We need a double vacuum gripper for the end of our pick-and-place machine. It picks up two flat panels side by side, changes the gap between them, turns each one half a turn about the vertical and sets both down. The panels are 200 by 160 mm, up to 0.5 kg each, and have to stay flat in the grip. They arrive 350 mm apart, centre to centre, and leave 270 mm apart, and both must be able to turn at either spacing. Only those two spacings and the two end angles matter, but the controller has to know when each is reached. Each side should shift at 200 mm/s and turn at 90 degrees a second. One panel can lie 2 mm lower than the other.

The machine does the lifting. Its arm has a flat face with two M8 through bolts, level and 113 mm apart, and a 5 mm dowel 16 mm to the right of each bolt, seen from the front. The face runs from 20 mm left of the left bolt to 45 mm right of the right one. The middle between the panels must sit 38 mm right of the middle between the bolts. For each side the machine brings up to four 4 mm air lines at 6.9 bar, a 6 mm vacuum line at -0.6 bar and one M12 plug with 24 V and inputs. Valves and vacuum source stay in the cabinet.

Keep it under 5.5 kg, and everything that swings inside 700 wide, 300 deep and 220 high. People will lean on it during set-up, so take 100 N down on the end of a parked head without lasting damage. Whatever wears against the panels must be changeable with the tool on the machine, and maintenance want to read the vacuum at each head with their M5 gauge. We'll build about ten a year, for indoor use.

---

**Two panels that must turn 270 mm apart**

The closest spacing rules the layout. A 200 x 160 mm panel has a half diagonal of 128 mm, so two turning panels 270 mm apart leave 14 mm between them. Whatever holds a panel flat can hardly be bigger than the panel. I also need 80 mm of change in spacing, which is 40 mm a side if the middle is to stay put.

Each axis has only two positions, and the machine brings air, so I use air against end stops. Electric screws would stop anywhere, which nobody asked for, and would need motor drives in the cabinet. One cylinder between the two heads could do the spacing, but it would need 80 mm of stroke and a rack to share the movement evenly. Two 40 mm cylinders are simpler.

Both carriages run on one 15 mm profile rail, 408 mm long, with one short ball block each. One rail keeps the heads in line without any alignment at assembly. It sits in a slot 15.05 mm wide and 1.5 mm deep in an 8 mm back plate, cut in the same set-up as the holes for the cylinder mounts. If the cylinders stood outboard of the carriages, the plate would have to grow past 600 mm. I put them inboard, one 22 mm above the rail's centre line and one 22 mm below, each anchored near the middle and pushing outward.

A 14.3 mm bore at 0.69 MPa gives 161 mm² x 0.69 = 111 N out, and 91 N in after the 6 mm rod's area. Carriage, head and panel come to about 1.8 kg. Reaching 0.2 m/s within 2 mm takes 10 m/s², or 18 N, so either direction has plenty left for friction. The offset push puts 111 N x 22 mm = 2.4 N m on the block.

The rod is screwed fast into the carriage's adapter, so a rigid rear mount would fight the rail. The anchor therefore holds the cylinder lengthwise only. The tail floats 0.55 mm each way along its pin, and the pin floats 0.5 mm each way in slotted ears.

**Turning a head without hanging it on the actuator**

For the half turn I weigh a rack-and-pinion unit against a vane actuator. A rack on a 10 mm pitch radius travels 31 mm and needs a piston at each end, so it is longer than a 60 mm drum, and it has tooth play. The vane drives directly. Its face is 17 x 12 mm at a mean radius of 14.5 mm: 204 mm² x 0.69 MPa x 14.5 mm = 2.0 N m, of which I count on 1.8 after seal friction. A loaded head has an inertia of about 1.1 kg x (0.07 m)² = 0.005 kg m². Reaching 90 degrees a second within 5 degrees takes less than 0.1 N m.

The load that matters is a person leaning on the head. The end of a holding plate is 117 mm from the turning axis, so 100 N gives 11.7 N m of tilt. The actuator's two bushes are 16.5 mm apart and would each see about 710 N. So the head gets its own steel spindle in a 6801 bearing below and a 608 above, 43.5 mm apart, which brings that down to 270 N. An Oldham coupling with an acetal disc joins spindle and actuator and takes up the small offset between their two pilots.

The vacuum has to cross the turning joint. A hose loop would work for half a turn, but it would sweep through the narrow space between the heads. I use the length between the bearings instead: two 12 x 18 x 4 mm shaft seals close off a gallery in the bearing housing, and the vacuum goes through a cross hole and down the hollow spindle. The spindle's shoulders leave the outer rings 0.15 mm of end play, so clamping never loads the balls. The housing's 28.5 mm register is wider than the 28 mm spindle flange, so the whole union is leak-tested at the bench and lifts out in one piece.

**Holding a panel flat**

Each head has four 33 mm bellows cups on a 114 mm square. At -0.06 MPa one cup holds 855 mm² x 0.06 = 51 N and four hold 205 N, against 4.9 N of panel. Bellows alone would let the panel sag and sway, so it is drawn up against two plates, 208 x 56 mm, which together cover 208 x 165 mm. The cup lips stand 3 mm below the plates, so a panel lying 2 mm low is still reached. The holes round the cups are 37 mm, so a worn cup pulls off its barb and out from below.

The plates are 2.5 mm thick. Beside a cup hole, 51 mm from the end, only 19.9 mm of width is left: 100 N x 51 mm / 20.7 mm³ = 246 MPa. In 6061-T6, at about 275 MPa yield, that is too close, so these four pieces are 7075-T6, which yields at about 500 MPa.

A 9 mm frame with a rim and diagonal ribs carries cups and plates. A manifold under its hub feeds four tubes along the ribs. I prefer tubes to channels drilled in the frame because they can be opened and cleaned. At one corner a small block taps the vacuum through a vented screw and offers two plugged M5 ports.

**Making ten a year**

Ten a year pays for no moulds or dies. Plates, shelves and blocks are milled from 6061-T6, round pieces are turned, the holding plates are laser-cut, and the aluminium is anodised. Each shelf's bore and rear edge are cut in one set-up. The spindle is C45 with a hardened, ground track for the seals. Adapter, upright, shelves and frame are the same piece on both sides, turned round where needed.

I buy the rail, blocks, cylinders, vane actuators, bearings, seals, cups, fittings and switches. Three need care. The rail is drilled to order at 45 mm pitch, where stock has 60. The cylinder's bore lies between the metric sizes 12 and 16. The actuator's faces must be agreed with its supplier before the upper shelf is cut.

**Lines, assembly and service**

Behind each end of the plate, clear of the arm's face, a port block takes the five tubes and a junction block joins two switch leads to the M12 plug. The tubes to the carriages hang in free loops. Flow controls sit in the actuators' own ports. I ask for closed-centre valves in the cabinet, so that an axis stops on trapped air. That air could still drive a head with up to 111 N when someone loosens a tube at set-up or during a cup change. So the cabinet has to empty both lines of each axis before it unlocks the guard: it dumps the supply, then switches each valve to one end, which opens one line to the dumped supply and the other to the exhaust. The valves take their pilot air ahead of the dump valve, or they couldn't switch. A head may move while its lines empty, so the guard stays locked for another 10 s, five times the slowest stroke, and without power it stays locked. Once the guard is shut again, the air comes back slowly through the soft-start valve with each valve still switched to its end, since a centred valve would keep the lines empty and the first stroke would have no air to hold it back. I release the tool only after this sequence has been tried on the machine.

Rail, anchors and cylinders go on the plate first, then the upright with its lower shelf. Union, drive and head are each built at the bench. The union drops in from above, the drive slides in from the front so that its tenon enters the disc, and the head is screwed on from below. The manifold and stems get their barbed fittings before they go on the frame, because there is no room for a socket afterwards.

**Check against the brief**

- Spacing 350 and 270 mm: met. The plates sweep 257.4 mm circles, so 12.6 mm remains at the closest. The tool must work behind the machine's guard.
- Half turn, with both ends of every axis reported: met by the stops and switches.
- 200 mm/s and 90 degrees a second: the forces suffice; speeds to be set and tested.
- 0.5 kg a head: met, 205 N of hold at full vacuum.
- Flat in the grip: not shown. Between the plates 53 mm of panel is unbacked, and each cup pulls with up to 51 N. The bow has to be worked out from the panel's stiffness, and the buyer asked how much is allowed.
- 2 mm height difference: met, with 3 mm of cup.
- Swept space: met, about 607 x 257 x 195 mm of 700 x 300 x 220. The heads swing under the arm, so the arm must end above the plate's lower edge, 53.5 mm over the cup lips. The buyer has yet to confirm that.
- Mass: met by estimate, 4.6 of 5.5 kg.
- Arm face, bolts and dowels: met, with bolts 113 mm apart, dowels 16 mm right of them, the panels' middle 38 mm right of theirs, and a bare back at least 1.5 mm past the face. The arm's dowels may stand out 5 mm at most; their length is still to be asked. The left nut sits in a 13 mm gap behind the upper cylinder and needs a thin spanner.
- 100 N on a parked head: to be tested. The plate holds by the sum above. Two joints are tight. At the lower shelf, 100 N x 134.5 mm = 13.5 N m acts on two M3 screws 4 mm above its lower edge, or 1.7 kN each. At the rail, 100 N x 175 mm = 17.5 N m over half its 15 mm width puts up to 2.3 kN on the M3 screw under the block, less what its neighbours take. A grade 8.8 screw takes about 2.9 kN, but both joints may open slightly. Before release I have to work out both with their preload; if either would yield, it needs M4 screws, with a thicker lower shelf or larger rail holes to suit.
- Cups and holding plates changed in place, from below, and M5 gauge ports: met.
- The machine's lines: met, four 4 mm tubes, one 6 mm tube and one M12 plug a side.
- Indoor use: met, with anodised aluminium and a blackened spindle.

design.py (build123d, millimetres) builds the pieces and their assembly, and ends with product, the parts list, where each made piece names the folder of its shop programs. Its other words: bodies: what moves as one, the first standing still; joins: how the copies of a body hold; joints: a tree, each at 0 in the pose drawn; stops: copies that meet at the end of a range; cables: drawn only; order: each copy with the way it comes from, and how far; show: about six seconds of the product at work; stands: false if it is held, hung or bolted down; mounted: what a wall, door or bench holds; part_of: the larger machine; yearly: how many are made in a year; spec: the ratings, loads, sizes and flows of such a product; drives: what moves each axis; tools: tool points with their payload. Part 1 of 2:

FILE: design.py
"""Dual vacuum pick, rotate and place tool: two air slides on one rail, each with a vane-driven four-cup head."""
import functools
import math

from build123d import *


# Axes. X runs along the rail, the turning axes stand on y = 0, the cup lips lie on z = 0.
HEAD_X = 175  # each head from the middle, spread
STROKE = 40
SWING = 180
RAIL_Z = 86.5
PLATE_Y = 69.5  # front face of the back plate

# Holes and fits
PITCH = {2: 0.4, 2.5: 0.45, 3: 0.5, 4: 0.7, 5: 0.8, 6: 1.0, 8: 1.0}  # coarse, but for M8 x 1
CLEAR = {2.5: 2.9, 3: 3.4, 4: 4.5}
HEAD_BORE = {3: (6.2, 3.5), 4: (7.6, 4.5)}  # counterbores for ISO 4762 heads: diameter, depth
SINK_D, FLUSH_HEAD_D = 6.9, 6.72  # countersink and head of ISO 10642 M3
FLUSH_DROP = (SINK_D - FLUSH_HEAD_D) / 2
DRILL_POINT = 140
LEAD_IN = 0.5
DOWEL_D, DOWEL_L, SHORT_DOWEL_L = 3, 12, 8
DOWEL_PRESS, DOWEL_SLIP = 2.98, 3.02
DOWEL_REAM, DOWEL_DRILL, REAM_STOCK = 6.5, 8, 0.2
PILOT_PLAY = 0.04
PORT_THREAD, SHORT_PORT_THREAD = 6.5, 4.7  # depth of M5 air ports

# Back plate
PLATE_L, PLATE_H, PLATE_T = 408, 66, 8  # the left end mirrors the right
PLATE_R, PLATE_CHAMFER = 22, 1.5
# The host's flat face lies on the back, which is bare from x = -117 to 65. Two M8 8.8 bolts pass right through (ISO 273 coarse) into washers and nuts
# in front, so their 25 N m load no aluminium thread. Two 5 mm dowels of the host level the tool within 0.1 mm over its length
HOST_HOLES, HOST_D, HOST_SINK = [(-94.5, 19), (18.5, 19)], 10, 0.8
HOST_DOWEL_OFFSET, HOST_DOWEL_D, HOST_DOWEL_REAM, HOST_DOWEL_DRILL = 16, 5, 5, 5.6
SEAT_W, SEAT_DEPTH = 15.05, 1.5  # locates the rail
BACK_THREAD, BACK_DRILL = 5.3, 6.1  # blind M3 holes for the connectors

# Low profile guide, size 15, with short blocks (HIWIN EGR15R and EGH15SA, double end seals). The rail is ordered drilled at this pitch; stock rails have 60
RAIL_W, RAIL_H, RAIL_PITCH, RAIL_HOLES = 15, 12.5, 45, 9
RAIL_BORE = (3.5, 6, 4.5)
GUIDE_H, GUIDE_GAP = 24, 4.5  # from the rail's foot to the block's top and to its underside
BLOCK_H, BLOCK_GAP = GUIDE_H - SEAT_DEPTH, GUIDE_GAP - SEAT_DEPTH
BLOCK_L, BLOCK_W, BLOCK_CAP = 44, 34, 10.5
BLOCK_CAP_W, BLOCK_SEAL_H = 33, 2.5
BLOCK_HOLE_SPAN, BLOCK_THREAD = 26, 6  # two M4
NIPPLE_Z, NIPPLE_THREAD = 17, 3.5

# Air cylinder, from its rear pin. It is ordered with the M6 rod, M5 ports and 12 mm tail of ISO 6432 sizes 12 and 16; its bore lies between these
CYL_OFFSET, CYL_STAND, PIN_X = 22, 22, 7  # off the rail's centre line, off the plate, off the middle
CYL_BORE, BARREL_D, CYL_HEAD_D, NOSE_D, ROD_D = 14.3, 15.7, 20, 14, 6
TAIL_END, REAR_HEAD, BARREL_FROM, BARREL_TO, FRONT_HEAD, NOSE_END = -6.5, 8.5, 20, 75, 88.5, 101
TAIL_W, CYL_FLAT, CYL_PORTS = 11.9, 9, (14, 83)
PISTON_L = BARREL_TO - BARREL_FROM - STROKE
PISTON_SEALS = (2.5, 10.5)
ROD_IN = 10  # thread in the adapter
BAND_X, BAND_W, BAND_T = 26.5, 12, 0.6
SWITCH_X, SWITCH_L, SWITCH_A, SWITCH_ANGLE = 48.5, 50, 4, 60
SWITCH_LEAD_DROP, SWITCH_LEAD_L = 9.8, 5

# Anchor and its pin. The rod is fast in the adapter, so the anchor holds the cylinder lengthwise only:
# the tail floats along the pin, and the pin in the ears' slots, by more than rail, adapter and anchor can stray together
ANCHOR_L, ANCHOR_W, ANCHOR_BASE, ANCHOR_GAP, ANCHOR_TIP = 24, 18, 3.5, 13, 4.5
ANCHOR_SCREW_X = 7.5
ANCHOR_DOWEL_Z, PIN_SLOT_W, PIN_FLOAT = 3.5, 4.05, 0.5
PIN_D, PIN_PLAY, PIN_HEAD_D, PIN_HEAD_H = 4, 0.04, 5.6, 1
CLIP_GROOVE_D, CLIP_GROOVE_W, CLIP_T, CLIP_FLOAT, PIN_END = 3.2, 0.7, 0.6, 0.1, 2.5  # DIN 6799 3.2

# Adapter between block, rod and upright
ADAPTER_L, ADAPTER_W, ADAPTER_T, ADAPTER_LIP = 46, 36, 8.5, 3.5
LUG_TOP, LUG_DROP = 29, 6.5
ROD_THREAD, ROD_DRILL = 12, 15

# Upright and shelves
UPRIGHT_W, UPRIGHT_T, UPRIGHT_SCREW_X = 42, 8, 14
UPRIGHT_Y = PLATE_Y - BLOCK_H - ADAPTER_T - UPRIGHT_T  # front face
UPRIGHT_DOWEL_REAM, UPRIGHT_DOWEL_DRILL = 4.5, 5.5
LOWER_Z, LOWER_T, LOWER_FRONT = 54, 8, 19
LOWER_SCREW_X, LOWER_DOWEL_X = 15, 6
UPPER_Z, UPPER_T, UPPER_CORNER = 142.5, 12, 6.5
UPPER_W = 2 * UPRIGHT_Y
UPPER_SCREW_X, UPPER_DOWEL_X = 8, 15
SIDE_HOLE_Y, SIDE_THREAD, SIDE_DRILL = 15, 4.5, 6  # M3, left empty
SHELF_THREAD, SHELF_DRILL = 10, 12.5
DRIVE_Z = UPPER_Z + UPPER_T

# Vane actuator, from its mounting face. Its adjusters square the head to the rail; no one catalogue's sizes
DRUM_D, DRUM_FROM, DRUM_TO, DRUM_WALL, DRUM_EDGE = 60, 11.5, 38.5, 2, 2.5
DISH_R, DISH_DEPTH, DISH_HUB_R = 19.5, 0.8, 9.5
VANE_BODY_D, VANE_PILOT_D, VANE_PILOT_L, VANE_SCREW_R = 59, 20, 6, 26.5
VANE_DOWEL = (VANE_SCREW_R, 0)  # clocks the body, and with it both end stops
CHAMBER_R, CHAMBER_FROM, CHAMBER_H, LID_T = 23, 2.5, 12, 4.5
CHAMBER_TO = CHAMBER_FROM + CHAMBER_H
LID_TO = CHAMBER_TO + LID_T
LID_SCREW_R, LID_SCREW_L, LID_SEAT = 25.5, 8, 2.2  # four M2
VANE_HUB_D, VANE_T, VANE_AT, SHOE_AT, SHOE_HALF = 12, 4, -135, 135, 12
PORT_Z, PORT_SEAT_R, PORT_SEAT_D = 5.5, 28.8, 10
WORK_PORTS, SPARE_PORTS = (112, 158), (-114, -66)
LEVER_R, LEVER_W, LEVER_FROM, LEVER_H = 22, 8, 21, 6
BUFFER_X, BUFFER_T = 15, 2
ROUND_STOP, ROUND_STOP_D = (-10, -10), 7
FLAT_STOP_R, FLAT_STOP_AT, FLAT_STOP = 11.5, -52, (7, 8)
LEAD_Z, LEAD_R = 22.5, 32
SHAFT_D, SHAFT_FLAT, SHAFT_FLAT_L, SHAFT_L, SHAFT_TOP = 8, 3.3, 8.5, 15, 40

# Oldham coupling: the sleeve on the spindle, then a disc close under the upper shelf and a hub that reaches up into it.
# Actuator and spindle are each located by their own pilot; the disc takes up the 0.2 mm by which they may miss each other
SLEEVE_D, SLEEVE_Z, SLEEVE_L = 22, 98, 32
SET_SCREW_Z, SET_SCREW_L = (5, 15, 25), 6
SLEEVE_NOSE_D, SLEEVE_REAM_TO, SLEEVE_DRILL_TO = 11.5, 27.5, 28
TENON_W, TENON_H, DISC_T, DISC_SLOT = 5.98, 3.2, 9, (6, 3.4)  # 10 MPa on the acetal at 2 N m
DRIVE_HUB_D, DRIVE_HUB_L, DRIVE_HUB_GAP = 19, 8.5, 0.3  # passes through the upper shelf
DISC_Z = SLEEVE_Z + SLEEVE_L
DRIVE_HUB_Z = DISC_Z + DISC_T + DRIVE_HUB_GAP

# Bearing housing, from its seat on the lower shelf. Inside it is the rotary vacuum union
HOUSING_Z = LOWER_Z + LOWER_T
HOUSING_D, HOUSING_H, HOUSING_CHAMFER, SPIGOT_D, SPIGOT_L = 38, 35, 1, 24, 17
REGISTER_D, REGISTER_L, REGISTER_LEAD_IN = 28.5, 7.5, 0.3  # wider than the spindle's flange, so that the union lifts out whole
HOUSING_SCREW, HOUSING_SCREW_R, HOUSING_THREAD, HOUSING_DRILL = 2.5, 16.5, 4.8, 5.5
# Both inner rings stand on shoulders of the spindle, and both outer rings slide in H7 seats. The spindle's shoulders stand further apart than the housing's,
# so no force of pressing, clamping or warming passes the balls. The head hangs on the 608 (340 N of thrust allowed); the 6801 takes a push from below
LOW_ID, LOW_OD, LOW_W, LOW_RINGS = 12, 21, 5, (14.9, 15.1)
TOP_ID, TOP_OD, TOP_W, TOP_RINGS = 8, 22, 7, (12.5, 12.7)  # 608
LOW_BEARING, TOP_BEARING, END_PLAY = -16.5, 26, 0.15
LOW_SHOULDER = LOW_BEARING + LOW_W + END_PLAY
SEAL_OD, SEAL_W, TOP_SEAL, GALLERY_D = 18, 4, 18.5, 15
VACUUM_Z, VACUUM_AT, VACUUM_SEAT_R, VACUUM_SPOT_D = 15, 135, 18, 10
SLEEVE_NOSE_L = SLEEVE_Z - HOUSING_Z - TOP_BEARING - TOP_W

# Cup frame
FRAME_Z, FRAME_T, FRAME_W, FRAME_CORNER = 29, 9, 132, 9
FRAME_TOP = FRAME_Z + FRAME_T
RIM_W, RIB_W, HUB_W, WINDOW_R = 10.5, 11, 36, 5.5
CUP_XY, RIB_POST_XY, RIM_POST_X = 57, 38, 61
HUB_RING, HUB_RING_BORE = (10, 1.5), (13.6, 1.2)
PILOT_DEPTH, STEM_SOCKET = 3.5, (6.1, 6.3)
KEY_DOWEL_IN, KEY_DOWEL_AT, KEY_REAM, KEY_DRILL = 3, 45, 3.5, 4.2

# Spindle, from the frame's top
FLANGE_D, FLANGE_T, FLANGE_SCREW_R = 28, 6.5, 11
PILOT_D, PILOT_L, SHOULDER_D = 10, 3, 14
SHOULDER_TO, TOP_SEAT = (HOUSING_Z + z - FRAME_TOP for z in (LOW_BEARING, TOP_BEARING))
JOURNAL_D, TRACK_D, TOP_JOURNAL_D = 12.01, 11.96, 7.99  # a press fit, the seals' hardened track, and a slip fit that the sleeve clamps
TRACK_FROM, STUB_FROM = SHOULDER_TO + LOW_W + LEAD_IN, TOP_SEAT + TOP_W + LEAD_IN
STUB_TO, STUB_FLAT_L, STUB_THREAD, STUB_DRILL = SLEEVE_Z + 27 - FRAME_TOP, 25, 6.5, 8.5
# All that passes the lips is smaller than they are: the track begins with the lead-in of DIN 3760, and the cross hole lies in a waist
RAMP_D, RAMP_ANGLE, WAIST_D, WAIST_L = 10, 20, 10.5, 5
SPINDLE_BORE, SPINDLE_BORE_L, SPINDLE_CROSS_D, SPINDLE_CROSS_Z = 4.5, 43, 3, 37

# Hub manifold and the cups' tubes, from the frame's underside
MANIFOLD_W, MANIFOLD_D, MANIFOLD_GAP, MANIFOLD_BORE, MANIFOLD_BORE_TO = 14, 16, 0.25, 4, -6
MANIFOLD_THREAD, MANIFOLD_STUD, MANIFOLD_NECK_D, MANIFOLD_NECK_L = 8, 5.25, 6.7, 1.5
NIPPLE_AF, NIPPLE_HEX_L, NIPPLE_BARB_L = 7, 3, 6.5  # barbed fittings
CUP_TUBE_D, CUP_TUBE_BORE, CUP_TUBE_R = 4, 2.6, 25
TUBE_BOW, TUBE_BENDS = 18, (20, 26)  # each stem's port is aimed past its rib's post; the bends lie so far from the hub and from the cup

# Gauge block, about the cup that it stands over
GAUGE_W, GAUGE_H, GAUGE_INNER, GAUGE_PORT_Z = 23, 14, 4, 7
GAUGE_OUT = FRAME_W / 2 - CUP_XY
GAUGE_IN = GAUGE_W - GAUGE_OUT
GAUGE_SIDE_DRILL = GAUGE_IN - 1
GAUGE_SCREWS = [(5, 9.5), (-9.5, -5)]
GAUGE_RING, GAUGE_RING_BORE = (7, 1.5), (10, 1.2)

# Cup, stem, post and contact plate
CUP_D, CUP_H, CUP_NECK_D, CUP_FOLD_D = 33, 20.5, 19, 32.5
CUP_BORE = 7.2  # stretched a tenth over the stem
STEM_AF, STEM_HEX_Z = 12, CUP_H - FRAME_Z
TUBE_Z = STEM_HEX_Z / 2
STEM_SPIGOT_D, STEM_SPIGOT_L, STEM_BORE, STEM_THREAD, VENT_D = 6, 6, 2.5, 6.5, 1
BARB_NECK_D, BARB_NECK_L, BARB_D, BARB_L, BARB_LAND, BARB_TIP_D = 8, 3, 9.5, 5, 1, 6.5
CONTACT_Z, CONTACT_T, CONTACT_W, CONTACT_L, CONTACT_R, CONTACT_X = 3, 2.5, 56, 208, 10, 54.5
CUP_HOLE_D = 37
POST_AF, POST_THREAD, POST_DRILL = 8, 8, 10
POST_L = FRAME_Z - CONTACT_Z - CONTACT_T

# Connectors behind each end of the plate, where the host's lines begin: a port block for the air and a junction block for the switches
PORT_BLOCK_X, PORT_BLOCK_TOP, PORT_BLOCK_L, PORT_BLOCK_H, CONNECTOR_T = 146, 88, 58, 23, 15
PORT_PITCH, PORT_STAND, PORT_DROP, PORT_OVERRUN = 11.5, 6, 9, 2.5
PORT_SCREW_X, CONNECTOR_SCREW_DROP = 1.5 * PORT_PITCH, 18.5
JUNCTION_OFFSET, JUNCTION_W, JUNCTION_H, JUNCTION_RISE, JUNCTION_SCREW_X = -42.5, 24, 36, 12, 8
SOCKET_X, SOCKET_RISE = 6, 5

# Push-in fittings, flow controls and plugs, at the usual catalogue sizes
# The fittings' own sealing rings aren't drawn
THROTTLE_D, THROTTLE_STAND, THROTTLE_REACH, THROTTLE_NEEDLE = 9.6, 10, 18, 8
THROTTLE_SWIVELS = (90, 70)  # the mouths on the vane actuator, from upright toward the back
OUTLET_STAND, VACUUM_REACH, STRAIGHT_L, PLUG_REACH = 7, 16, 14, 16

BOTTOM = (Align.CENTER, Align.CENTER, Align.MIN)
TOP = (Align.CENTER, Align.CENTER, Align.MAX)
X, Y, Z = Vector(1, 0, 0), Vector(0, 1, 0), Vector(0, 0, 1)


def polar(r, angle, z=0):
    return Vector(r * math.cos(math.radians(angle)), r * math.sin(math.radians(angle)), z)


def facing(at, out, x_dir=None):
    """A place on a face, with z pointing out of it."""
    return Plane(Vector(at), x_dir=x_dir, z_dir=Vector(out)).location


def point_length(d):
    return d / 2 / math.tan(math.radians(DRILL_POINT / 2))


def ramp(small, large):
    """The length of a cone that leads a seal's lip from one diameter onto another."""
    return (large - small) / 2 / math.tan(math.radians(RAMP_ANGLE))


def blind_hole(d, depth):
    """A drilled hole with its point, at the present locations."""
    tip = Solid.make_cone(0, d / 2, point_length(d), Plane((0, 0, -depth - point_length(d))))
    add(Solid.make_cylinder(d / 2, depth, Plane((0, 0, -depth))).fuse(tip), mode=Mode.SUBTRACT)


def bore(d, depth):
    Cylinder(d / 2, depth, align=TOP, mode=Mode.SUBTRACT)


def tapped_hole(size, thread, drilled):
    blind_hole(size - PITCH[size], drilled)
    bore(size, thread)


def dowel_hole(d=DOWEL_PRESS, reamed=DOWEL_REAM, drilled=DOWEL_DRILL):
    blind_hole(round(d) - REAM_STOCK, drilled)
    bore(d, reamed)


def screw_hole(size, through, depth=None):
    bore(CLEAR[size], through)
    bore(HEAD_BORE[size][0], depth or HEAD_BORE[size][1])


def sink(d, depth):
    """A 90 degree countersink or lead-in, d across at the face."""
    Cone(d / 2 - depth, d / 2, depth, align=TOP, mode=Mode.SUBTRACT)


def flush_hole(through):
    bore(CLEAR[3], through)
    sink(SINK_D, (SINK_D - CLEAR[3]) / 2)


def hex_socket(across, depth):
    add(Solid.extrude(Face(Wire.make_polygon([polar(across / math.sqrt(3), 60 * k) for k in range(6)])), -Z * depth), mode=Mode.SUBTRACT)


def half_section(points):
    """The face to revolve about Z, from (radius, z) corners."""
    return Face(Wire.make_polygon([(r, 0, z) for r, z in points]))


def outline(corners, plane=Plane.XY):
    """A face from corners (x, y) or (x, y, radius)."""
    face = Face(Wire.make_polygon([c[:2] for c in corners]))
    for x, y, radius in (c for c in corners if len(c) > 2):
        face = face.fillet_2d(radius, [face.vertices().sort_by_distance((x, y, 0))[0]])
    return plane * face


def rectangle(x0, x1, y0, y1, *radius):
    return [(x0, y0, *radius), (x1, y0, *radius), (x1, y1, *radius), (x0, y1, *radius)]


def octagon(width, corner):
    a, b = width / 2, width / 2 - corner
    return [(-b, -a), (b, -a), (a, -b), (a, b), (b, a), (-b, a), (-a, b), (-a, -b)]


def square_of(x, y):
    return [(x, y), (-x, y), (-x, -y), (x, -y)]


def circle_of(r, first):
    return [tuple(polar(r, first + 90 * k))[:2] for k in range(4)]


# Outlines and hole patterns
PLATE_OUTLINE = rectangle(-PLATE_L / 2, PLATE_L / 2, -PLATE_H / 2, PLATE_H / 2, PLATE_R)
RAIL_SCREWS = [(RAIL_PITCH * (k - RAIL_HOLES // 2), 0) for k in range(RAIL_HOLES)]
ANCHORS = [(-PIN_X, CYL_OFFSET), (PIN_X, -CYL_OFFSET)]
ANCHOR_SCREWS = [(x + s * ANCHOR_SCREW_X, y) for x, y in ANCHORS for s in (-1, 1)]
ANCHOR_DOWELS = [(x, y + s * ANCHOR_DOWEL_Z) for x, y in ANCHORS for s in (-1, 1)]
HOST_DOWELS = [(x + HOST_DOWEL_OFFSET, y) for x, y in HOST_HOLES]
PORT_ROW = [PORT_PITCH * k for k in range(-2, 3)]
PORT_SCREWS, JUNCTION_SCREWS = ([(s * x, CONNECTOR_SCREW_DROP) for s in (-1, 1)] for x in (PORT_SCREW_X, JUNCTION_SCREW_X))
CONNECTOR_HOLES = [(s * PORT_BLOCK_X + offset + x, PORT_BLOCK_TOP - drop - RAIL_Z) for s in (-1, 1)
                   for offset, screws in ((JUNCTION_OFFSET, JUNCTION_SCREWS), (0, PORT_SCREWS)) for x, drop in screws]
M8_SOCKETS = [Vector(s * SOCKET_X, -SOCKET_RISE, CONNECTOR_T) for s in (-1, 1)]
BLOCK_SCREWS = [(0, s * BLOCK_HOLE_SPAN / 2) for s in (-1, 1)]
UPRIGHT_SCREWS = [(s * UPRIGHT_SCREW_X, 0) for s in (-1, 1)]
UPRIGHT_OUTLINE = rectangle(-UPRIGHT_W / 2, UPRIGHT_W / 2, LOWER_Z - RAIL_Z, DRIVE_Z - RAIL_Z)
LOWER_ROW, UPPER_ROW = LOWER_Z + LOWER_T / 2 - RAIL_Z, UPPER_Z + UPPER_T / 2 - RAIL_Z
LOWER_SCREWS, LOWER_DOWELS = ([(s * x, LOWER_ROW) for s in (-1, 1)] for x in (LOWER_SCREW_X, LOWER_DOWEL_X))
UPPER_SCREWS, UPPER_DOWELS = ([(s * x, UPPER_ROW) for s in (-1, 1)] for x in (UPPER_SCREW_X, UPPER_DOWEL_X))
LOWER_OUTLINE = rectangle(-UPRIGHT_W / 2, UPRIGHT_W / 2, -LOWER_FRONT, UPRIGHT_Y)
UPPER_OUTLINE = octagon(UPPER_W, UPPER_CORNER)
SIDE_HOLES = [(Vector(s * UPPER_W / 2, y, UPPER_T / 2), X * s) for s in (-1, 1) for y in (-SIDE_HOLE_Y, SIDE_HOLE_Y)]
HOUSING_SCREWS, SHELF_HOUSING_SCREWS = circle_of(HOUSING_SCREW_R, 0), circle_of(HOUSING_SCREW_R, VACUUM_AT)
VANE_SCREWS, FLANGE_SCREWS = circle_of(VANE_SCREW_R, 45), circle_of(FLANGE_SCREW_R, 0)
LID_SCREWS = circle_of(LID_SCREW_R, 0)
KEY_DOWEL = tuple(polar(FLANGE_SCREW_R, KEY_DOWEL_AT))[:2]
FRAME_OUTLINE = octagon(FRAME_W, FRAME_CORNER)
RIM_IN, RIB_OFF = FRAME_W / 2 - RIM_W, RIB_W / math.sqrt(2)
WINDOW = [(x, s * (x - RIB_OFF), WINDOW_R) for x, s in ((HUB_W / 2, -1), (RIM_IN, -1), (RIM_IN, 1), (HUB_W / 2, 1))]
CUPS, RIB_POSTS, RIM_POSTS = square_of(CUP_XY, CUP_XY), square_of(RIB_POST_XY, RIB_POST_XY), circle_of(RIM_POST_X, 0)
CUP_R, DIAGONALS = CUP_XY * math.sqrt(2), (45, 135, 225, 315)
GAUGE_AT = (CUP_XY, -CUP_XY)
FRAME_GAUGE_SCREWS = [(GAUGE_AT[0] + x, GAUGE_AT[1] + y) for x, y in GAUGE_SCREWS]
GAUGE_OUTLINE = [(-GAUGE_IN, -GAUGE_OUT), (GAUGE_OUT - FRAME_CORNER, -GAUGE_OUT), (GAUGE_OUT, FRAME_CORNER - GAUGE_OUT),
                 (GAUGE_OUT, GAUGE_IN), (GAUGE_INNER - GAUGE_IN, GAUGE_IN), (-GAUGE_IN, GAUGE_IN - GAUGE_INNER)]
CONTACT_OUTLINE = rectangle(-CONTACT_W / 2, CONTACT_W / 2, -CONTACT_L / 2, CONTACT_L / 2, CONTACT_R)
CONTACT_CUPS = [(CUP_XY - CONTACT_X, s * CUP_XY) for s in (-1, 1)]
CONTACT_SCREWS = [(RIB_POST_XY - CONTACT_X, -RIB_POST_XY), (RIM_POST_X - CONTACT_X, 0), (RIB_POST_XY - CONTACT_X, RIB_POST_XY)]
EAR_RISE = CYL_STAND - ANCHOR_BASE
EAR_LEAN = math.atan2(ANCHOR_L / 2, EAR_RISE) - math.asin(ANCHOR_TIP / math.hypot(ANCHOR_L / 2, EAR_RISE))
ANCHOR_OUTLINE = [(-ANCHOR_L / 2, 0), (ANCHOR_L / 2, 0), (ANCHOR_L / 2, ANCHOR_BASE),
                  (0, CYL_STAND + ANCHOR_TIP / math.sin(EAR_LEAN), ANCHOR_TIP), (-ANCHOR_L / 2, ANCHOR_BASE)]
CHANNEL_SPAN, SHOULDER_Y = UPRIGHT_W + 0.1, BLOCK_W / 2 + 0.05
ROD_HOLE = (ADAPTER_L / 2, CYL_OFFSET, CYL_STAND - BLOCK_H)
LUG_AT = HEAD_X - ADAPTER_L / 2 - PIN_X
SET_SCREW_LEVELS = [*(SLEEVE_Z + z for z in SET_SCREW_Z), DRIVE_HUB_Z + DRIVE_HUB_L / 2]
VACUUM_PORT = (VACUUM_SEAT_R, 0, VACUUM_Z)


# ---------------------------------------------------------------- made pieces

def make_back_plate():
    """Front face on z = 0, y up."""
    with BuildPart() as plate:
        extrude(outline(PLATE_OUTLINE), -PLATE_T)
        chamfer(plate.edges().group_by(Axis.Z)[-1], PLATE_CHAMFER)
        Box(PLATE_L, SEAT_W, SEAT_DEPTH, align=TOP, mode=Mode.SUBTRACT)
        with Locations(*HOST_HOLES):
            bore(HOST_D, PLATE_T)
            sink(HOST_D + 2 * HOST_SINK, HOST_SINK)
        with Locations(*RAIL_SCREWS, *ANCHOR_SCREWS):
            bore(3, PLATE_T)
        with Locations(*ANCHOR_DOWELS):
            bore(DOWEL_PRESS, PLATE_T)
        with Locations(*[facing((*p, -PLATE_T), -Z) for p in HOST_DOWELS]):  # H7
            dowel_hole(HOST_DOWEL_D, HOST_DOWEL_REAM, HOST_DOWEL_DRILL)
        with Locations(*[facing((*p, -PLATE_T), -Z) for p in CONNECTOR_HOLES]):
            tapped_hole(3, BACK_THREAD, BACK_DRILL)
    return plate.part


def make_anchor():
    """A clevis: foot on y = 0, pin along z."""
    with BuildPart() as anchor:
        extrude(outline(ANCHOR_OUTLINE), ANCHOR_W / 2, both=True)
        with Locations((0, ANCHOR_BASE, 0)):
            Box(ANCHOR_L, 2 * CYL_STAND, ANCHOR_GAP, align=(Align.CENTER, Align.MIN, Align.CENTER), mode=Mode.SUBTRACT)
        with BuildSketch():
            with Locations((0, CYL_STAND)):
                SlotCenterToCenter(2 * PIN_FLOAT, PIN_SLOT_W, rotation=90)
        extrude(amount=ANCHOR_W / 2, both=True, mode=Mode.SUBTRACT)
        with Locations(*[facing((s * ANCHOR_SCREW_X, ANCHOR_BASE, 0), Y) for s in (-1, 1)]):
            bore(CLEAR[3], ANCHOR_BASE)
        with Locations(*[facing((0, ANCHOR_BASE, s * ANCHOR_DOWEL_Z), Y) for s in (-1, 1)]):
            bore(DOWEL_SLIP, ANCHOR_BASE)
    return anchor.part


def make_anchor_pin():
    """Head above z = 0."""
    r, groove, end = (PIN_D - PIN_PLAY) / 2, -ANCHOR_W - CLIP_FLOAT, -ANCHOR_W - PIN_END
    with BuildPart() as pin:
        revolve(half_section([(0, PIN_HEAD_H), (PIN_HEAD_D / 2, PIN_HEAD_H), (PIN_HEAD_D / 2, 0), (r, 0), (r, end), (0, end)]), Axis.Z)
        chamfer(pin.edges().filter_by(GeomType.CIRCLE).sort_by(Axis.Z)[0], LEAD_IN)
        revolve(half_section(rectangle(CLIP_GROOVE_D / 2, PIN_D, groove - CLIP_GROOVE_W, groove)), Axis.Z, mode=Mode.SUBTRACT)
    return pin.part


def make_adapter():
    """Seat for the guide block on z = 0; the lug takes the piston rod and shoulders on the block's side."""
    with BuildPart() as adapter:
        Box(ADAPTER_L, ADAPTER_W, ADAPTER_T + ADAPTER_LIP, align=BOTTOM)
        with Locations((0, 0, ADAPTER_T)):
            Box(CHANNEL_SPAN, ADAPTER_W, ADAPTER_LIP, align=BOTTOM, mode=Mode.SUBTRACT)
        with Locations((0, SHOULDER_Y, -LUG_DROP)):
            Box(ADAPTER_L, LUG_TOP - SHOULDER_Y, ADAPTER_T + LUG_DROP, align=(Align.CENTER, Align.MIN, Align.MIN))
        with Locations((0, 0, ADAPTER_T)):
            with Locations(*BLOCK_SCREWS):
                screw_hole(4, ADAPTER_T)
            with Locations(*UPRIGHT_SCREWS):
                bore(4, ADAPTER_T)
            bore(DOWEL_PRESS, ADAPTER_T)
        with Locations(facing(ROD_HOLE, X)):
            tapped_hole(ROD_D, ROD_THREAD, ROD_DRILL)
    return adapter.part


def make_upright():
    """Back on z = 0, y up from the rail's centre line."""
    with BuildPart() as upright:
        extrude(outline(UPRIGHT_OUTLINE), UPRIGHT_T)
        with Locations((0, 0, UPRIGHT_T)):
            with Locations(*UPRIGHT_SCREWS):
                screw_hole(4, UPRIGHT_T)
            with Locations(*LOWER_DOWELS, *UPPER_DOWELS):
                bore(DOWEL_SLIP, UPRIGHT_T)
        with Locations(facing((0, 0, 0), -Z)):
            dowel_hole(DOWEL_SLIP, UPRIGHT_DOWEL_REAM, UPRIGHT_DOWEL_DRILL)
        with Locations(*[facing(p, -Z) for p in LOWER_SCREWS]):
            screw_hole(3, UPRIGHT_T)
        with Locations(*[facing(p, -Z) for p in UPPER_SCREWS]):
            screw_hole(4, UPRIGHT_T)
    return upright.part


def make_lower_shelf():
    with BuildPart() as shelf:
        extrude(outline(LOWER_OUTLINE), LOWER_T)
        with Locations((0, 0, LOWER_T)):
            bore(REGISTER_D, LOWER_T)
            sink(REGISTER_D + 2 * REGISTER_LEAD_IN, REGISTER_LEAD_IN)
            with Locations(*SHELF_HOUSING_SCREWS):
                bore(CLEAR[HOUSING_SCREW], LOWER_T)
        with Locations(*[facing((x, UPRIGHT_Y, LOWER_T / 2), Y) for x, _ in LOWER_SCREWS]):
            tapped_hole(3, SHELF_THREAD, SHELF_DRILL)
        with Locations(*[facing((x, UPRIGHT_Y, LOWER_T / 2), Y) for x, _ in LOWER_DOWELS]):
            dowel_hole()
    return shelf.part


def make_upper_shelf():
    with BuildPart() as shelf:
        extrude(outline(UPPER_OUTLINE), UPPER_T)
        with Locations((0, 0, UPPER_T)):  # the actuator's pilot
            bore(VANE_PILOT_D, UPPER_T)
            sink(VANE_PILOT_D + 2 * LEAD_IN, LEAD_IN)
            with Locations(VANE_DOWEL):
                dowel_hole()
        with Locations(*[facing(p, -Z) for p in VANE_SCREWS]):
            screw_hole(3, UPPER_T)
        with Locations(*[facing((x, UPRIGHT_Y, UPPER_T / 2), Y) for x, _ in UPPER_SCREWS]):
            tapped_hole(4, SHELF_THREAD, SHELF_DRILL)
        with Locations(*[facing((x, UPRIGHT_Y, UPPER_T / 2), Y) for x, _ in UPPER_DOWELS]):
            dowel_hole()
        with Locations(*[facing(at, out) for at, out in SIDE_HOLES]):
            tapped_hole(3, SIDE_THREAD, SIDE_DRILL)
    return shelf.part


def tenon(d):
    """An Oldham tenon right across a round end, along x."""
    with BuildSketch() as section:
        Circle(d / 2)
        Rectangle(d + 1, TENON_W, mode=Mode.INTERSECT)
    return section.sketch


def make_coupling_sleeve():
    """Its nose stands on the upper bearing's inner ring, and a screw in the spindle's end draws it down; the tenon lies along x."""
    with BuildPart() as sleeve:
        Cylinder(SLEEVE_D / 2, SLEEVE_L, align=BOTTOM)
        chamfer(sleeve.edges().filter_by(GeomType.CIRCLE).sort_by(Axis.Z)[0], LEAD_IN)
        Cylinder(SLEEVE_NOSE_D / 2, SLEEVE_NOSE_L, align=TOP)
        extrude(Plane.XY.offset(SLEEVE_L) * tenon(SLEEVE_D), TENON_H)
        with Locations(facing((0, 0, -SLEEVE_NOSE_L), -Z)):
            dowel_hole(SHAFT_D, SLEEVE_NOSE_L + SLEEVE_REAM_TO, SLEEVE_NOSE_L + SLEEVE_DRILL_TO)
            sink(SHAFT_D + 2 * LEAD_IN, LEAD_IN)
        with Locations((0, 0, SLEEVE_L + TENON_H)):
            screw_hole(4, SLEEVE_L, TENON_H)
        with Locations(*[facing((SLEEVE_D / 2, 0, z), X) for z in SET_SCREW_Z]):
            bore(4, SLEEVE_D / 2)
    return sleeve.part


def make_coupling_disc():
    """The lower slot lies along x, the upper one along y; the hole clears the sleeve's screw."""
    width, depth = DISC_SLOT
    with BuildPart() as disc:
        Cylinder(SLEEVE_D / 2, DISC_T, align=BOTTOM)
        Hole(SHAFT_D / 2)
        Box(SLEEVE_D + 1, width, depth, align=BOTTOM, mode=Mode.SUBTRACT)
        with Locations((0, 0, DISC_T)):
            Box(width, SLEEVE_D + 1, depth, align=TOP, mode=Mode.SUBTRACT)
    return disc.part


def make_coupling_hub():
    """On the actuator's shaft. Its tenon lies along y, so the drive slides into the disc from the front."""
    with BuildPart() as hub:
        Cylinder(DRIVE_HUB_D / 2, DRIVE_HUB_L, align=BOTTOM)
        chamfer(hub.edges().filter_by(GeomType.CIRCLE).sort_by(Axis.Z)[-1], LEAD_IN)
        extrude(Rot(0, 0, 90) * tenon(DRIVE_HUB_D), -TENON_H)
        Hole(SHAFT_D / 2)
        with Locations((0, 0, DRIVE_HUB_L)):
            sink(SHAFT_D + 2 * LEAD_IN, LEAD_IN)
        with Locations(facing((DRIVE_HUB_D / 2, 0, DRIVE_HUB_L / 2), X)):
            bore(4, DRIVE_HUB_D / 2)
    return hub.part


def make_bearing_housing():
    """From each end a bearing seat, then a seal seat; the vacuum gallery lies between the seals."""
    body, register, spigot, c = HOUSING_D / 2, (REGISTER_D - PILOT_PLAY) / 2, SPIGOT_D / 2, LEAD_IN
    with BuildPart() as housing:
        revolve(half_section([(0, -SPIGOT_L), (spigot - c, -SPIGOT_L), (spigot, c - SPIGOT_L), (spigot, -REGISTER_L), (register - c, -REGISTER_L), (register, c - REGISTER_L),
                              (register, 0), (body, 0), (body, HOUSING_H - HOUSING_CHAMFER), (body - HOUSING_CHAMFER, HOUSING_H), (0, HOUSING_H)]), Axis.Z)
        Hole(GALLERY_D / 2)
        with Locations((0, 0, HOUSING_H)):
            bore(TOP_OD, HOUSING_H - TOP_BEARING)
            bore(SEAL_OD, HOUSING_H - TOP_SEAL)
            sink(TOP_OD + 2 * c, c)
        with Locations(facing((0, 0, -SPIGOT_L), -Z)):
            bore(LOW_OD, SPIGOT_L + LOW_SHOULDER)
            bore(SEAL_OD, SPIGOT_L + LOW_SHOULDER + SEAL_W)
            sink(LOW_OD + 2 * c, c)
        with Locations((0, 0, TOP_BEARING), facing((0, 0, LOW_SHOULDER), -Z)):
            sink(SEAL_OD + 2 * c, c)
        with Locations(*[facing(p, -Z) for p in HOUSING_SCREWS]):
            tapped_hole(HOUSING_SCREW, HOUSING_THREAD, HOUSING_DRILL)
        with Locations(facing(VACUUM_PORT, X)):  # spot-faced M5 port
            Cylinder(VACUUM_SPOT_D / 2, body, align=BOTTOM, mode=Mode.SUBTRACT)
            bore(5 - PITCH[5], VACUUM_SEAT_R)
            bore(5, PORT_THREAD)
    return housing.part


def make_spindle():
    """Flange on z = 0. The vacuum enters by the cross hole and leaves by the pilot. One flat for each hand of head."""
    pilot, journal, track, seat, stub, c = (PILOT_D - PILOT_PLAY) / 2, JOURNAL_D / 2, TRACK_D / 2, TOP_JOURNAL_D / 2, (SHAFT_D - PILOT_PLAY) / 2, LEAD_IN
    waist, flank = WAIST_L / 2, WAIST_L / 2 + ramp(WAIST_D, TRACK_D)
    with BuildPart() as spindle:
        revolve(half_section([(0, -PILOT_L), (pilot - c, -PILOT_L), (pilot, c - PILOT_L), (pilot, 0), (FLANGE_D / 2, 0), (FLANGE_D / 2, FLANGE_T),
                              (SHOULDER_D / 2, FLANGE_T), (SHOULDER_D / 2, SHOULDER_TO), (journal, SHOULDER_TO), (journal, TRACK_FROM), (track, TRACK_FROM),
                              (track, TOP_SEAT - ramp(RAMP_D, TRACK_D)), (RAMP_D / 2, TOP_SEAT), (seat, TOP_SEAT), (seat, STUB_FROM), (stub, STUB_FROM),
                              (stub, STUB_TO - c), (stub - c, STUB_TO), (0, STUB_TO)]), Axis.Z)
        revolve(half_section([(r, SPINDLE_CROSS_Z + z) for r, z in ((WAIST_D / 2, -waist), (track, -flank), (track, flank), (WAIST_D / 2, waist))]), Axis.Z, mode=Mode.SUBTRACT)
        with Locations(facing((0, 0, -PILOT_L), -Z)):
            blind_hole(SPINDLE_BORE, SPINDLE_BORE_L)
        with Locations(facing((track, 0, SPINDLE_CROSS_Z), X)):
            bore(SPINDLE_CROSS_D, TRACK_D)
        with Locations((0, 0, STUB_TO)):
            tapped_hole(4, STUB_THREAD, STUB_DRILL)
        with Locations((0, 0, FLANGE_T)):
            with Locations(*FLANGE_SCREWS):
                bore(3, FLANGE_T)
            with Locations(KEY_DOWEL):
                bore(DOWEL_PRESS, FLANGE_T)
        with Locations(Pos(0, 0, STUB_TO), Pos(0, 0, STUB_TO) * Rot(0, 0, 90)):
            with Locations((SHAFT_FLAT, 0)):
                Box(SHAFT_D, SHAFT_D, STUB_FLAT_L, align=(Align.MIN, Align.CENTER, Align.MAX), mode=Mode.SUBTRACT)
    return spindle.part


def make_cup_frame():
    """Underside on z = 0. The right head has it turned a quarter, so each rim has a post hole."""
    with BuildPart() as frame:
        extrude(outline(FRAME_OUTLINE), FRAME_T)
        for k in range(4):
            extrude(outline(WINDOW, Plane.XY.rotated((0, 0, 90 * k))), FRAME_T, mode=Mode.SUBTRACT)
        with Locations((0, 0, FRAME_T)):
            bore(MANIFOLD_THREAD, FRAME_T)
            bore(PILOT_D, PILOT_DEPTH)
            bore(*HUB_RING_BORE)
            with Locations(KEY_DOWEL):
                dowel_hole(DOWEL_SLIP, KEY_REAM, KEY_DRILL)
            with Locations(*CUPS, *RIB_POSTS, *RIM_POSTS):
                flush_hole(FRAME_T)
            with Locations(*FRAME_GAUGE_SCREWS):
                bore(3, FRAME_T)
        with Locations(*[facing(p, -Z) for p in FLANGE_SCREWS]):
            screw_hole(3, FRAME_T)
        with Locations(*[facing(p, -Z) for p in CUPS]):
            bore(*STEM_SOCKET)
    return frame.part


def make_hub_manifold():
    """Shares the spindle's vacuum among four M5 ports. Its corners are turned off to let the flange screws by."""
    thread, neck, top = MANIFOLD_THREAD / 2, MANIFOLD_NECK_D / 2, MANIFOLD_STUD
    with BuildPart() as manifold:
        with BuildSketch(Plane.XY.offset(STEM_HEX_Z)):
            Rectangle(MANIFOLD_W, MANIFOLD_W)
            Circle(MANIFOLD_D / 2, mode=Mode.INTERSECT)
        extrude(amount=-STEM_HEX_Z - MANIFOLD_GAP)
        revolve(half_section([(0, -MANIFOLD_GAP), (neck, -MANIFOLD_GAP), (neck, MANIFOLD_NECK_L - MANIFOLD_GAP), (thread, MANIFOLD_NECK_L - MANIFOLD_GAP),
                              (thread, top - thread + neck), (neck, top), (0, top)]), Axis.Z)
        with Locations((0, 0, top)):
            blind_hole(MANIFOLD_BORE, top - MANIFOLD_BORE_TO)
        with Locations(*[facing(polar(MANIFOLD_W / 2, 90 * k, TUBE_Z), polar(1, 90 * k)) for k in range(4)]):
            bore(5 - PITCH[5], MANIFOLD_W / 2)
            bore(5, SHORT_PORT_THREAD)
    return manifold.part


def make_gauge_block():
    """Taps the head's vacuum through one stem's vented screw: two plugged M5 ports for a gauge."""
    with BuildPart() as block:
        extrude(outline(GAUGE_OUTLINE), GAUGE_H)
        with Locations((0, 0, GAUGE_H)):
            bore(5 - PITCH[5], GAUGE_H)
            bore(5, PORT_THREAD)
            with Locations(*GAUGE_SCREWS):
                screw_hole(3, GAUGE_H)
        with Locations(facing((0, GAUGE_IN, GAUGE_PORT_Z), Y)):
            tapped_hole(5, PORT_THREAD, GAUGE_SIDE_DRILL)
        with Locations(facing((0, 0, 0), -Z)):
            bore(*GAUGE_RING_BORE)
    return block.part


def make_cup_stem():
    """The frame's underside is z = 0. The port faces +y, so the stem is aimed before its screw, with sealant, draws it up and closes the bore."""
    spigot, barb_top, c = STEM_SPIGOT_D / 2, STEM_HEX_Z - BARB_NECK_L, LEAD_IN
    with BuildPart() as stem:
        with BuildSketch():
            RegularPolygon(STEM_AF / 2, 6, major_radius=False)
        extrude(amount=STEM_HEX_Z)
        revolve(half_section([(0, 0), (spigot, 0), (spigot, STEM_SPIGOT_L - c), (spigot - c, STEM_SPIGOT_L), (0, STEM_SPIGOT_L)]), Axis.Z)
        revolve(half_section([(0, STEM_HEX_Z), (BARB_NECK_D / 2, STEM_HEX_Z), (BARB_NECK_D / 2, barb_top), (BARB_D / 2, barb_top), (BARB_D / 2, barb_top - BARB_LAND),
                              (BARB_TIP_D / 2, barb_top - BARB_L), (0, barb_top - BARB_L)]), Axis.Z)  # barb
        Hole(STEM_BORE / 2)
        with Locations((0, 0, STEM_SPIGOT_L)):
            bore(3, STEM_THREAD)
        with Locations(facing((0, STEM_AF / 2, TUBE_Z), Y)):
            tapped_hole(5, SHORT_PORT_THREAD, STEM_AF / 2)
    return stem.part


def make_post():
    with BuildPart() as post:
        with BuildSketch():
            RegularPolygon(POST_AF / 2, 6, major_radius=False)
        extrude(amount=POST_L)
        with Locations((0, 0, POST_L), facing((0, 0, 0), -Z)):
            tapped_hole(3, POST_THREAD, POST_DRILL)
    return post.part


def make_contact_plate():
    with BuildPart() as plate:
        extrude(outline(CONTACT_OUTLINE), CONTACT_T)
        with Locations(*CONTACT_CUPS):
            Hole(CUP_HOLE_D / 2)
        with Locations(*[facing(p, -Z) for p in CONTACT_SCREWS]):
            flush_hole(CONTACT_T)
    return plate.part


def make_port_block():
    """On the plate at z = 0, top on y = 0, y down. Five separate passages, from the tool's tubes on top to the host's at the back."""
    with BuildPart() as block:
        Box(PORT_BLOCK_L, PORT_BLOCK_H, CONNECTOR_T, align=(Align.CENTER, Align.MIN, Align.MIN))
        with Locations(*[facing((x, 0, PORT_STAND), -Y) for x in PORT_ROW]):
            tapped_hole(5, SHORT_PORT_THREAD, PORT_DROP)
        with Locations((0, 0, CONNECTOR_T)):
            with Locations(*[(x, PORT_DROP) for x in PORT_ROW]):
                tapped_hole(5, SHORT_PORT_THREAD, CONNECTOR_T - PORT_STAND + PORT_OVERRUN)
            with Locations(*PORT_SCREWS):
                screw_hole(3, CONNECTOR_T)
    return block.part


# ---------------------------------------------------------------- bought units

def rail_section(play=0):
    """Across the rail: raceways on the head's corners and in the waist."""
    w, top = RAIL_W / 2 + play, RAIL_H - SEAT_DEPTH + play
    half = [(w, -SEAT_DEPTH), (w, 0.5), (w - 2.5, 3.5 + play), (w - 2.5, 5.5 - play), (w, 8 - play), (w, top - 1.5), (w - 1.5, top)]
    return outline(half + [(-y, z) for y, z in reversed(half)], Plane.YZ)


def make_rail():
    with BuildPart() as rail:
        extrude(rail_section(), PLATE_L / 2, both=True)
        with Locations(*[(x, y, RAIL_H - SEAT_DEPTH) for x, y in RAIL_SCREWS]):
            bore(RAIL_BORE[0], RAIL_H)
            bore(*RAIL_BORE[1:])
    return rail.part


def make_guide_block():
    with BuildPart() as block:
        with Locations((0, 0, BLOCK_H)):
            Box(BLOCK_L - 2 * BLOCK_CAP, BLOCK_W, BLOCK_H - BLOCK_GAP - BLOCK_SEAL_H, align=TOP)
        extrude(rail_section(0.05), BLOCK_L, both=True, mode=Mode.SUBTRACT)
        with Locations(*[(x, y, BLOCK_H) for x, y in BLOCK_SCREWS]):
            tapped_hole(4, BLOCK_THREAD, BLOCK_THREAD + 1)
    return block.part


def make_block_end_caps():
    """Ball returns and wipers at both ends, joined by the side seals."""
    with BuildPart() as caps:
        with Locations((0, 0, BLOCK_GAP)):
            Box(BLOCK_L, BLOCK_CAP_W, BLOCK_H - BLOCK_GAP - 0.5, align=BOTTOM)
            Box(BLOCK_L - 2 * BLOCK_CAP, BLOCK_W, BLOCK_SEAL_H, align=BOTTOM)
        with Locations((0, 0, BLOCK_GAP + BLOCK_SEAL_H)):
            Box(BLOCK_L - 2 * BLOCK_CAP, BLOCK_W, BLOCK_H, align=BOTTOM, mode=Mode.SUBTRACT)
        extrude(rail_section(0.05), BLOCK_L, both=True, mode=Mode.SUBTRACT)
        with Locations(facing((BLOCK_L / 2, 0, NIPPLE_Z), X)):
            bore(3, NIPPLE_THREAD)
    return caps.part


def make_grease_nipple():
    with BuildPart() as nipple:
        with BuildSketch():
            RegularPolygon(2.75, 6, major_radius=False)
        extrude(amount=3)
        Cylinder(1.5, 3, align=TOP)
        Cylinder(1.5, 5, align=BOTTOM)
        with Locations((0, 0, 6)):
            Sphere(2.2)
        Hole(0.5)
    return nipple.part


def make_cylinder_body():
    """Along x from the rear pin. Each head has its port in the front flat."""
    with BuildPart() as body:
        head, nose, barrel = CYL_HEAD_D / 2, NOSE_D / 2, BARREL_D / 2
        revolve(outline([(TAIL_END, 0), (TAIL_END, nose - 0.5), (TAIL_END + 0.5, nose), (REAR_HEAD, nose), (REAR_HEAD, head - 0.5), (REAR_HEAD + 0.5, head),
                         (BARREL_FROM - 1, head), (BARREL_FROM, barrel), (BARREL_TO, barrel), (BARREL_TO + 1, head), (FRONT_HEAD - 0.5, head),
                         (FRONT_HEAD, head - 0.5), (FRONT_HEAD, nose), (NOSE_END - 0.8, nose), (NOSE_END, nose - 0.8), (NOSE_END, 0)]), Axis.X)
        with Locations(*[facing((REAR_HEAD, 0, s * TAIL_W / 2), Z * s, X) for s in (-1, 1)]):
            Box(NOSE_D * 2, NOSE_D, NOSE_D, align=(Align.MAX, Align.CENTER, Align.MIN), mode=Mode.SUBTRACT)
        with Locations(*[facing((0, s * CYL_FLAT, 0), Y * s, X) for s in (-1, 1)]):
            Box(2 * NOSE_END, CYL_HEAD_D, 2, align=BOTTOM, mode=Mode.SUBTRACT)
        Hole(PIN_D / 2)
        with Locations(facing((BARREL_TO, 0, 0), X)):
            bore(CYL_BORE, BARREL_TO - BARREL_FROM)
            bore(3, BARREL_TO - CYL_PORTS[0] + 1.5)
        with Locations(facing((NOSE_END, 0, 0), X)):
            bore(ROD_D + 2, NOSE_END - BARREL_TO)
        with Locations(*[facing((x, -CYL_FLAT, 0), -Y) for x in CYL_PORTS]):
            bore(5, 4)
            bore(2.5, CYL_FLAT)
    return body.part


def make_piston_rod():
    with BuildPart() as rod:
        with Locations(facing((BARREL_TO, 0, 0), X)):
            Cylinder(CYL_BORE / 2 - 0.05, PISTON_L, align=TOP)  # with its magnet
            Cylinder(ROD_D / 2, LUG_AT + ROD_IN - BARREL_TO, align=BOTTOM)
        chamfer(rod.edges().filter_by(GeomType.CIRCLE).sort_by(Axis.X)[-1], 0.6)
        for x in PISTON_SEALS:
            start = BARREL_TO - PISTON_L + x
            revolve(outline(rectangle(start, start + 2, CYL_BORE / 2 - 2, CYL_BORE)), Axis.X, mode=Mode.SUBTRACT)
    return rod.part


@functools.cache
def make_ring(inside, outside, height):
    with BuildPart() as ring:
        Cylinder(outside / 2, height, align=BOTTOM)
        Hole(inside / 2)
    return ring.part


SWITCH_AT = polar(BARREL_D / 2 + SWITCH_A / 2, -SWITCH_ANGLE)


def make_cylinder_switch():
    """Lies below the barrel, a little to the back, and senses both ends of the stroke."""
    with BuildPart() as switch:
        with BuildSketch(Plane.YZ):
            with Locations(SWITCH_AT):
                Rectangle(SWITCH_A, SWITCH_A, rotation=-SWITCH_ANGLE)
        extrude(amount=SWITCH_L / 2, both=True)
        with Locations(facing((0, SWITCH_AT.X, -SWITCH_LEAD_DROP), Y)):
            Cylinder(1.6, SWITCH_LEAD_L, align=BOTTOM)
    return switch.part


def make_switch_band():
    with BuildPart() as band:
        with BuildSketch(Plane.YZ):
            Circle(BARREL_D / 2 + BAND_T)
            with Locations(SWITCH_AT):
                RectangleRounded(SWITCH_A + 2 * BAND_T, SWITCH_A + 2 * BAND_T, BAND_T, rotation=-SWITCH_ANGLE)
                Rectangle(SWITCH_A, SWITCH_A, rotation=-SWITCH_ANGLE, mode=Mode.SUBTRACT)
            with Locations(SWITCH_AT * 0.8):
                Rectangle(SWITCH_A, SWITCH_A, rotation=-SWITCH_ANGLE, mode=Mode.SUBTRACT)
            Circle(BARREL_D / 2, mode=Mode.SUBTRACT)
        extrude(amount=BAND_W / 2, both=True)
    return band.part


def sector(r0, r1, start, end):
    """A ring's sector between two angles."""
    middle = (start + end) / 2
    return Face(Wire([Edge.make_line(polar(r0, start), polar(r1, start)), Edge.make_three_point_arc(polar(r1, start), polar(r1, middle), polar(r1, end)),
                      Edge.make_line(polar(r1, end), polar(r0, end)), Edge.make_three_point_arc(polar(r0, end), polar(r0, middle), polar(r0, start))]))

def make_vane_housing():
    """The chamber with its fixed shoe between the working ports; the spare ports in front come plugged."""
    with BuildPart() as housing:
        Cylinder(VANE_BODY_D / 2, DRUM_FROM, align=BOTTOM)
        Cylinder(DRUM_D / 2 - DRUM_WALL, CHAMBER_TO, align=BOTTOM)
        Cylinder((VANE_PILOT_D - PILOT_PLAY) / 2, VANE_PILOT_L, align=TOP)
        chamfer(housing.edges().filter_by(GeomType.CIRCLE).sort_by(Axis.Z)[0], LEAD_IN)
        with Locations((0, 0, CHAMBER_TO)):
            bore(2 * CHAMBER_R, CHAMBER_H)
        extrude(sector(VANE_HUB_D / 2 + 0.05, CHAMBER_R + 1, SHOE_AT - SHOE_HALF, SHOE_AT + SHOE_HALF), CHAMBER_TO, dir=Z)
        with Locations((0, 0, CHAMBER_FROM)):
            bore(SHAFT_D + 2, CHAMBER_FROM + VANE_PILOT_L)
        with Locations(*[facing(p, -Z) for p in VANE_SCREWS]):
            tapped_hole(3, 8.5, 9.5)
        with Locations(facing(VANE_DOWEL, -Z)):
            bore(DOWEL_SLIP, DOWEL_REAM)
        with Locations(*[(x, y, CHAMBER_TO) for x, y in LID_SCREWS]):
            bore(2, LID_SCREW_L - 1)
        with Locations(*[facing(polar(PORT_SEAT_R, a, PORT_Z), polar(1, a)) for a in WORK_PORTS]):
            Cylinder(PORT_SEAT_D / 2, 2, align=BOTTOM, mode=Mode.SUBTRACT)
            bore(5, 4)
            bore(3, PORT_SEAT_R - CHAMBER_R + 1)
        with Locations(*[facing(polar(VANE_BODY_D / 2, a, PORT_Z), polar(1, a)) for a in SPARE_PORTS]):
            bore(5, 1.5)
            hex_socket(2.5, 3.5)
    return housing.part


def make_vane_lid():
    """Closes the chamber and carries the end stops, whose two adjusters show through the cap."""
    with BuildPart() as lid:
        with Locations((0, 0, CHAMBER_TO)):
            Cylinder(DRUM_D / 2 - DRUM_WALL, LID_T, align=BOTTOM)
        extrude(outline(rectangle(-18, 18, -15, -LEVER_W / 2 - BUFFER_T), Plane.XY.offset(LID_TO)), LEVER_FROM + LEVER_H + 2 - LID_TO)
        with Locations((0, 0, LID_TO)):
            Cylinder(LEVER_W - 0.5, LEVER_FROM + LEVER_H + 0.5 - LID_TO, align=BOTTOM, mode=Mode.SUBTRACT)
        with BuildSketch(Plane.XY.offset(LEVER_FROM + LEVER_H + 1)):
            with Locations(ROUND_STOP):
                Circle(ROUND_STOP_D / 2)
            with Locations(polar(FLAT_STOP_R, FLAT_STOP_AT)):
                Rectangle(*FLAT_STOP, rotation=FLAT_STOP_AT)
        extrude(amount=DRUM_TO - LEVER_FROM - LEVER_H - 1)
        with Locations((0, 0, LID_TO)):
            bore(SHAFT_D + 2, LID_T)
            with Locations(*LID_SCREWS):
                bore(2.2, LID_T)
                bore(4, LID_SEAT)
    return lid.part


def make_vane_cap():
    with BuildPart() as cap:
        with Locations((0, 0, DRUM_FROM)):
            Cylinder(DRUM_D / 2, DRUM_TO - DRUM_FROM, align=BOTTOM)
        fillet(cap.edges().filter_by(GeomType.CIRCLE).sort_by(Axis.Z)[-1], DRUM_EDGE)
        with Locations((0, 0, DRUM_TO - DRUM_WALL - DISH_DEPTH)):
            bore(DRUM_D - 2 * DRUM_WALL - 0.08, DRUM_TO)  # grips the housing
        floor = DRUM_TO - DISH_DEPTH
        revolve(half_section([(DISH_HUB_R, DRUM_TO), (DISH_HUB_R + DISH_DEPTH, floor), (DISH_R - DISH_DEPTH, floor), (DISH_R + DISH_DEPTH, DRUM_TO)]), Axis.Z, mode=Mode.SUBTRACT)
        with BuildSketch(Plane.XY.offset(DRUM_TO)):
            Circle(SHAFT_D / 2 + 0.75)
            with Locations(ROUND_STOP):
                Circle(ROUND_STOP_D / 2 + 0.2)
            with Locations(polar(FLAT_STOP_R, FLAT_STOP_AT)):
                Rectangle(FLAT_STOP[0] + 0.4, FLAT_STOP[1] + 0.4, rotation=FLAT_STOP_AT)
        extrude(amount=-2 * DRUM_WALL, mode=Mode.SUBTRACT)
        with Locations(facing(polar(DRUM_D / 2, SHOE_AT, LEAD_Z), polar(1, SHOE_AT))):
            bore(6, 2 * DRUM_WALL)
    return cap.part


def make_vane_rotor():
    """Shaft, vane and stop lever; drawn at the end of its travel from which it turns left."""
    with BuildPart() as rotor:
        with Locations((0, 0, -SHAFT_L)):
            Cylinder((SHAFT_D - PILOT_PLAY) / 2, SHAFT_L + SHAFT_TOP, align=BOTTOM)
        chamfer(rotor.edges().filter_by(GeomType.CIRCLE), LEAD_IN)
        with Locations((0, 0, CHAMBER_FROM + 0.05)):
            Cylinder(VANE_HUB_D / 2, CHAMBER_H - 0.1, align=BOTTOM)
        with Locations(Pos(0, 0, CHAMBER_FROM + 1) * Rot(0, 0, VANE_AT)):
            Box(CHAMBER_R - 1, VANE_T - 2, CHAMBER_H - 2, align=(Align.MIN, Align.CENTER, Align.MIN))
        with Locations((0, 0, LEVER_FROM)):
            Cylinder(LEVER_W - 1, LEVER_H, align=BOTTOM)
            Box(LEVER_R - 1, LEVER_W, LEVER_H, align=(Align.MIN, Align.CENTER, Align.MIN))
        with Locations(*[facing((s * SHAFT_FLAT, 0, SHAFT_FLAT_L / 2 - SHAFT_L), X * s, Y) for s in (-1, 1)]):
            Box(SHAFT_D, SHAFT_FLAT_L, 2, align=BOTTOM, mode=Mode.SUBTRACT)
        with Locations((0, 0, SHAFT_TOP)):
            hex_socket(3, 4)
    return rotor.part


def make_vane_seal():
    """Moulded over the vane."""
    with BuildPart() as seal:
        with Locations(Pos(0, 0, CHAMBER_FROM) * Rot(0, 0, VANE_AT)):
            Box(CHAMBER_R, VANE_T, CHAMBER_H, align=(Align.MIN, Align.CENTER, Align.MIN))
            Cylinder(CHAMBER_R, CHAMBER_H, align=BOTTOM, mode=Mode.INTERSECT)
        with Locations(Pos(0, 0, CHAMBER_FROM + 1) * Rot(0, 0, VANE_AT)):
            Box(CHAMBER_R - 1, VANE_T - 2, CHAMBER_H - 2, align=(Align.MIN, Align.CENTER, Align.MIN), mode=Mode.SUBTRACT)
        Hole(VANE_HUB_D / 2)
    return seal.part


def make_stop_buffer():
    with BuildPart() as buffer:
        Box(6, BUFFER_T, LEVER_H, align=BOTTOM)
    return buffer.part


def make_angle_switch():
    """Two inductive heads on one carrier, which sense the stop lever at each end."""
    with BuildPart() as switch:
        outer = DRUM_D / 2 - DRUM_WALL - 0.5
        extrude(Plane.XY.offset(LID_TO) * sector(outer - 2, outer, 0, SWING), 7, dir=Z)
        for angle in (0, SWING):
            extrude(Plane.XY.offset(LID_TO) * sector(LEVER_R + 0.5, outer, angle - 10, angle + 10), 9, dir=Z)
        with Locations(facing(polar(LEAD_R, SHOE_AT, LEAD_Z), polar(1, SHOE_AT))):
            Cylinder(3, LEAD_R - outer + 1, align=TOP)
    return switch.part


def make_suction_cup():
    """Bellows cup, lip on z = 0."""
    lip, neck, fold, barb_top = CUP_D / 2, CUP_NECK_D / 2, CUP_FOLD_D / 2, CUP_H - BARB_NECK_L
    with BuildPart() as cup:
        revolve(outline([(lip - 1.5, 0), (lip, 0), (lip, 0.7), (10.5, 4.4, 0.8), (fold + 1.2, 7.2, 1.5), (13.8, 12, 10), (neck, 15.3, 1.5), (neck, CUP_H, 0.8),
                         (CUP_BORE / 2 + LEAD_IN, CUP_H), (CUP_BORE / 2, CUP_H - LEAD_IN), (CUP_BORE / 2, barb_top), (BARB_D / 2, barb_top), (BARB_D / 2, 14), (8.4, 14),
                         (12.6, 10.9, 8), (fold - 1.2, 7.9, 0.5), (7.2, 4.6, 1.5)], Plane.XZ), Axis.Z)
    return cup.part
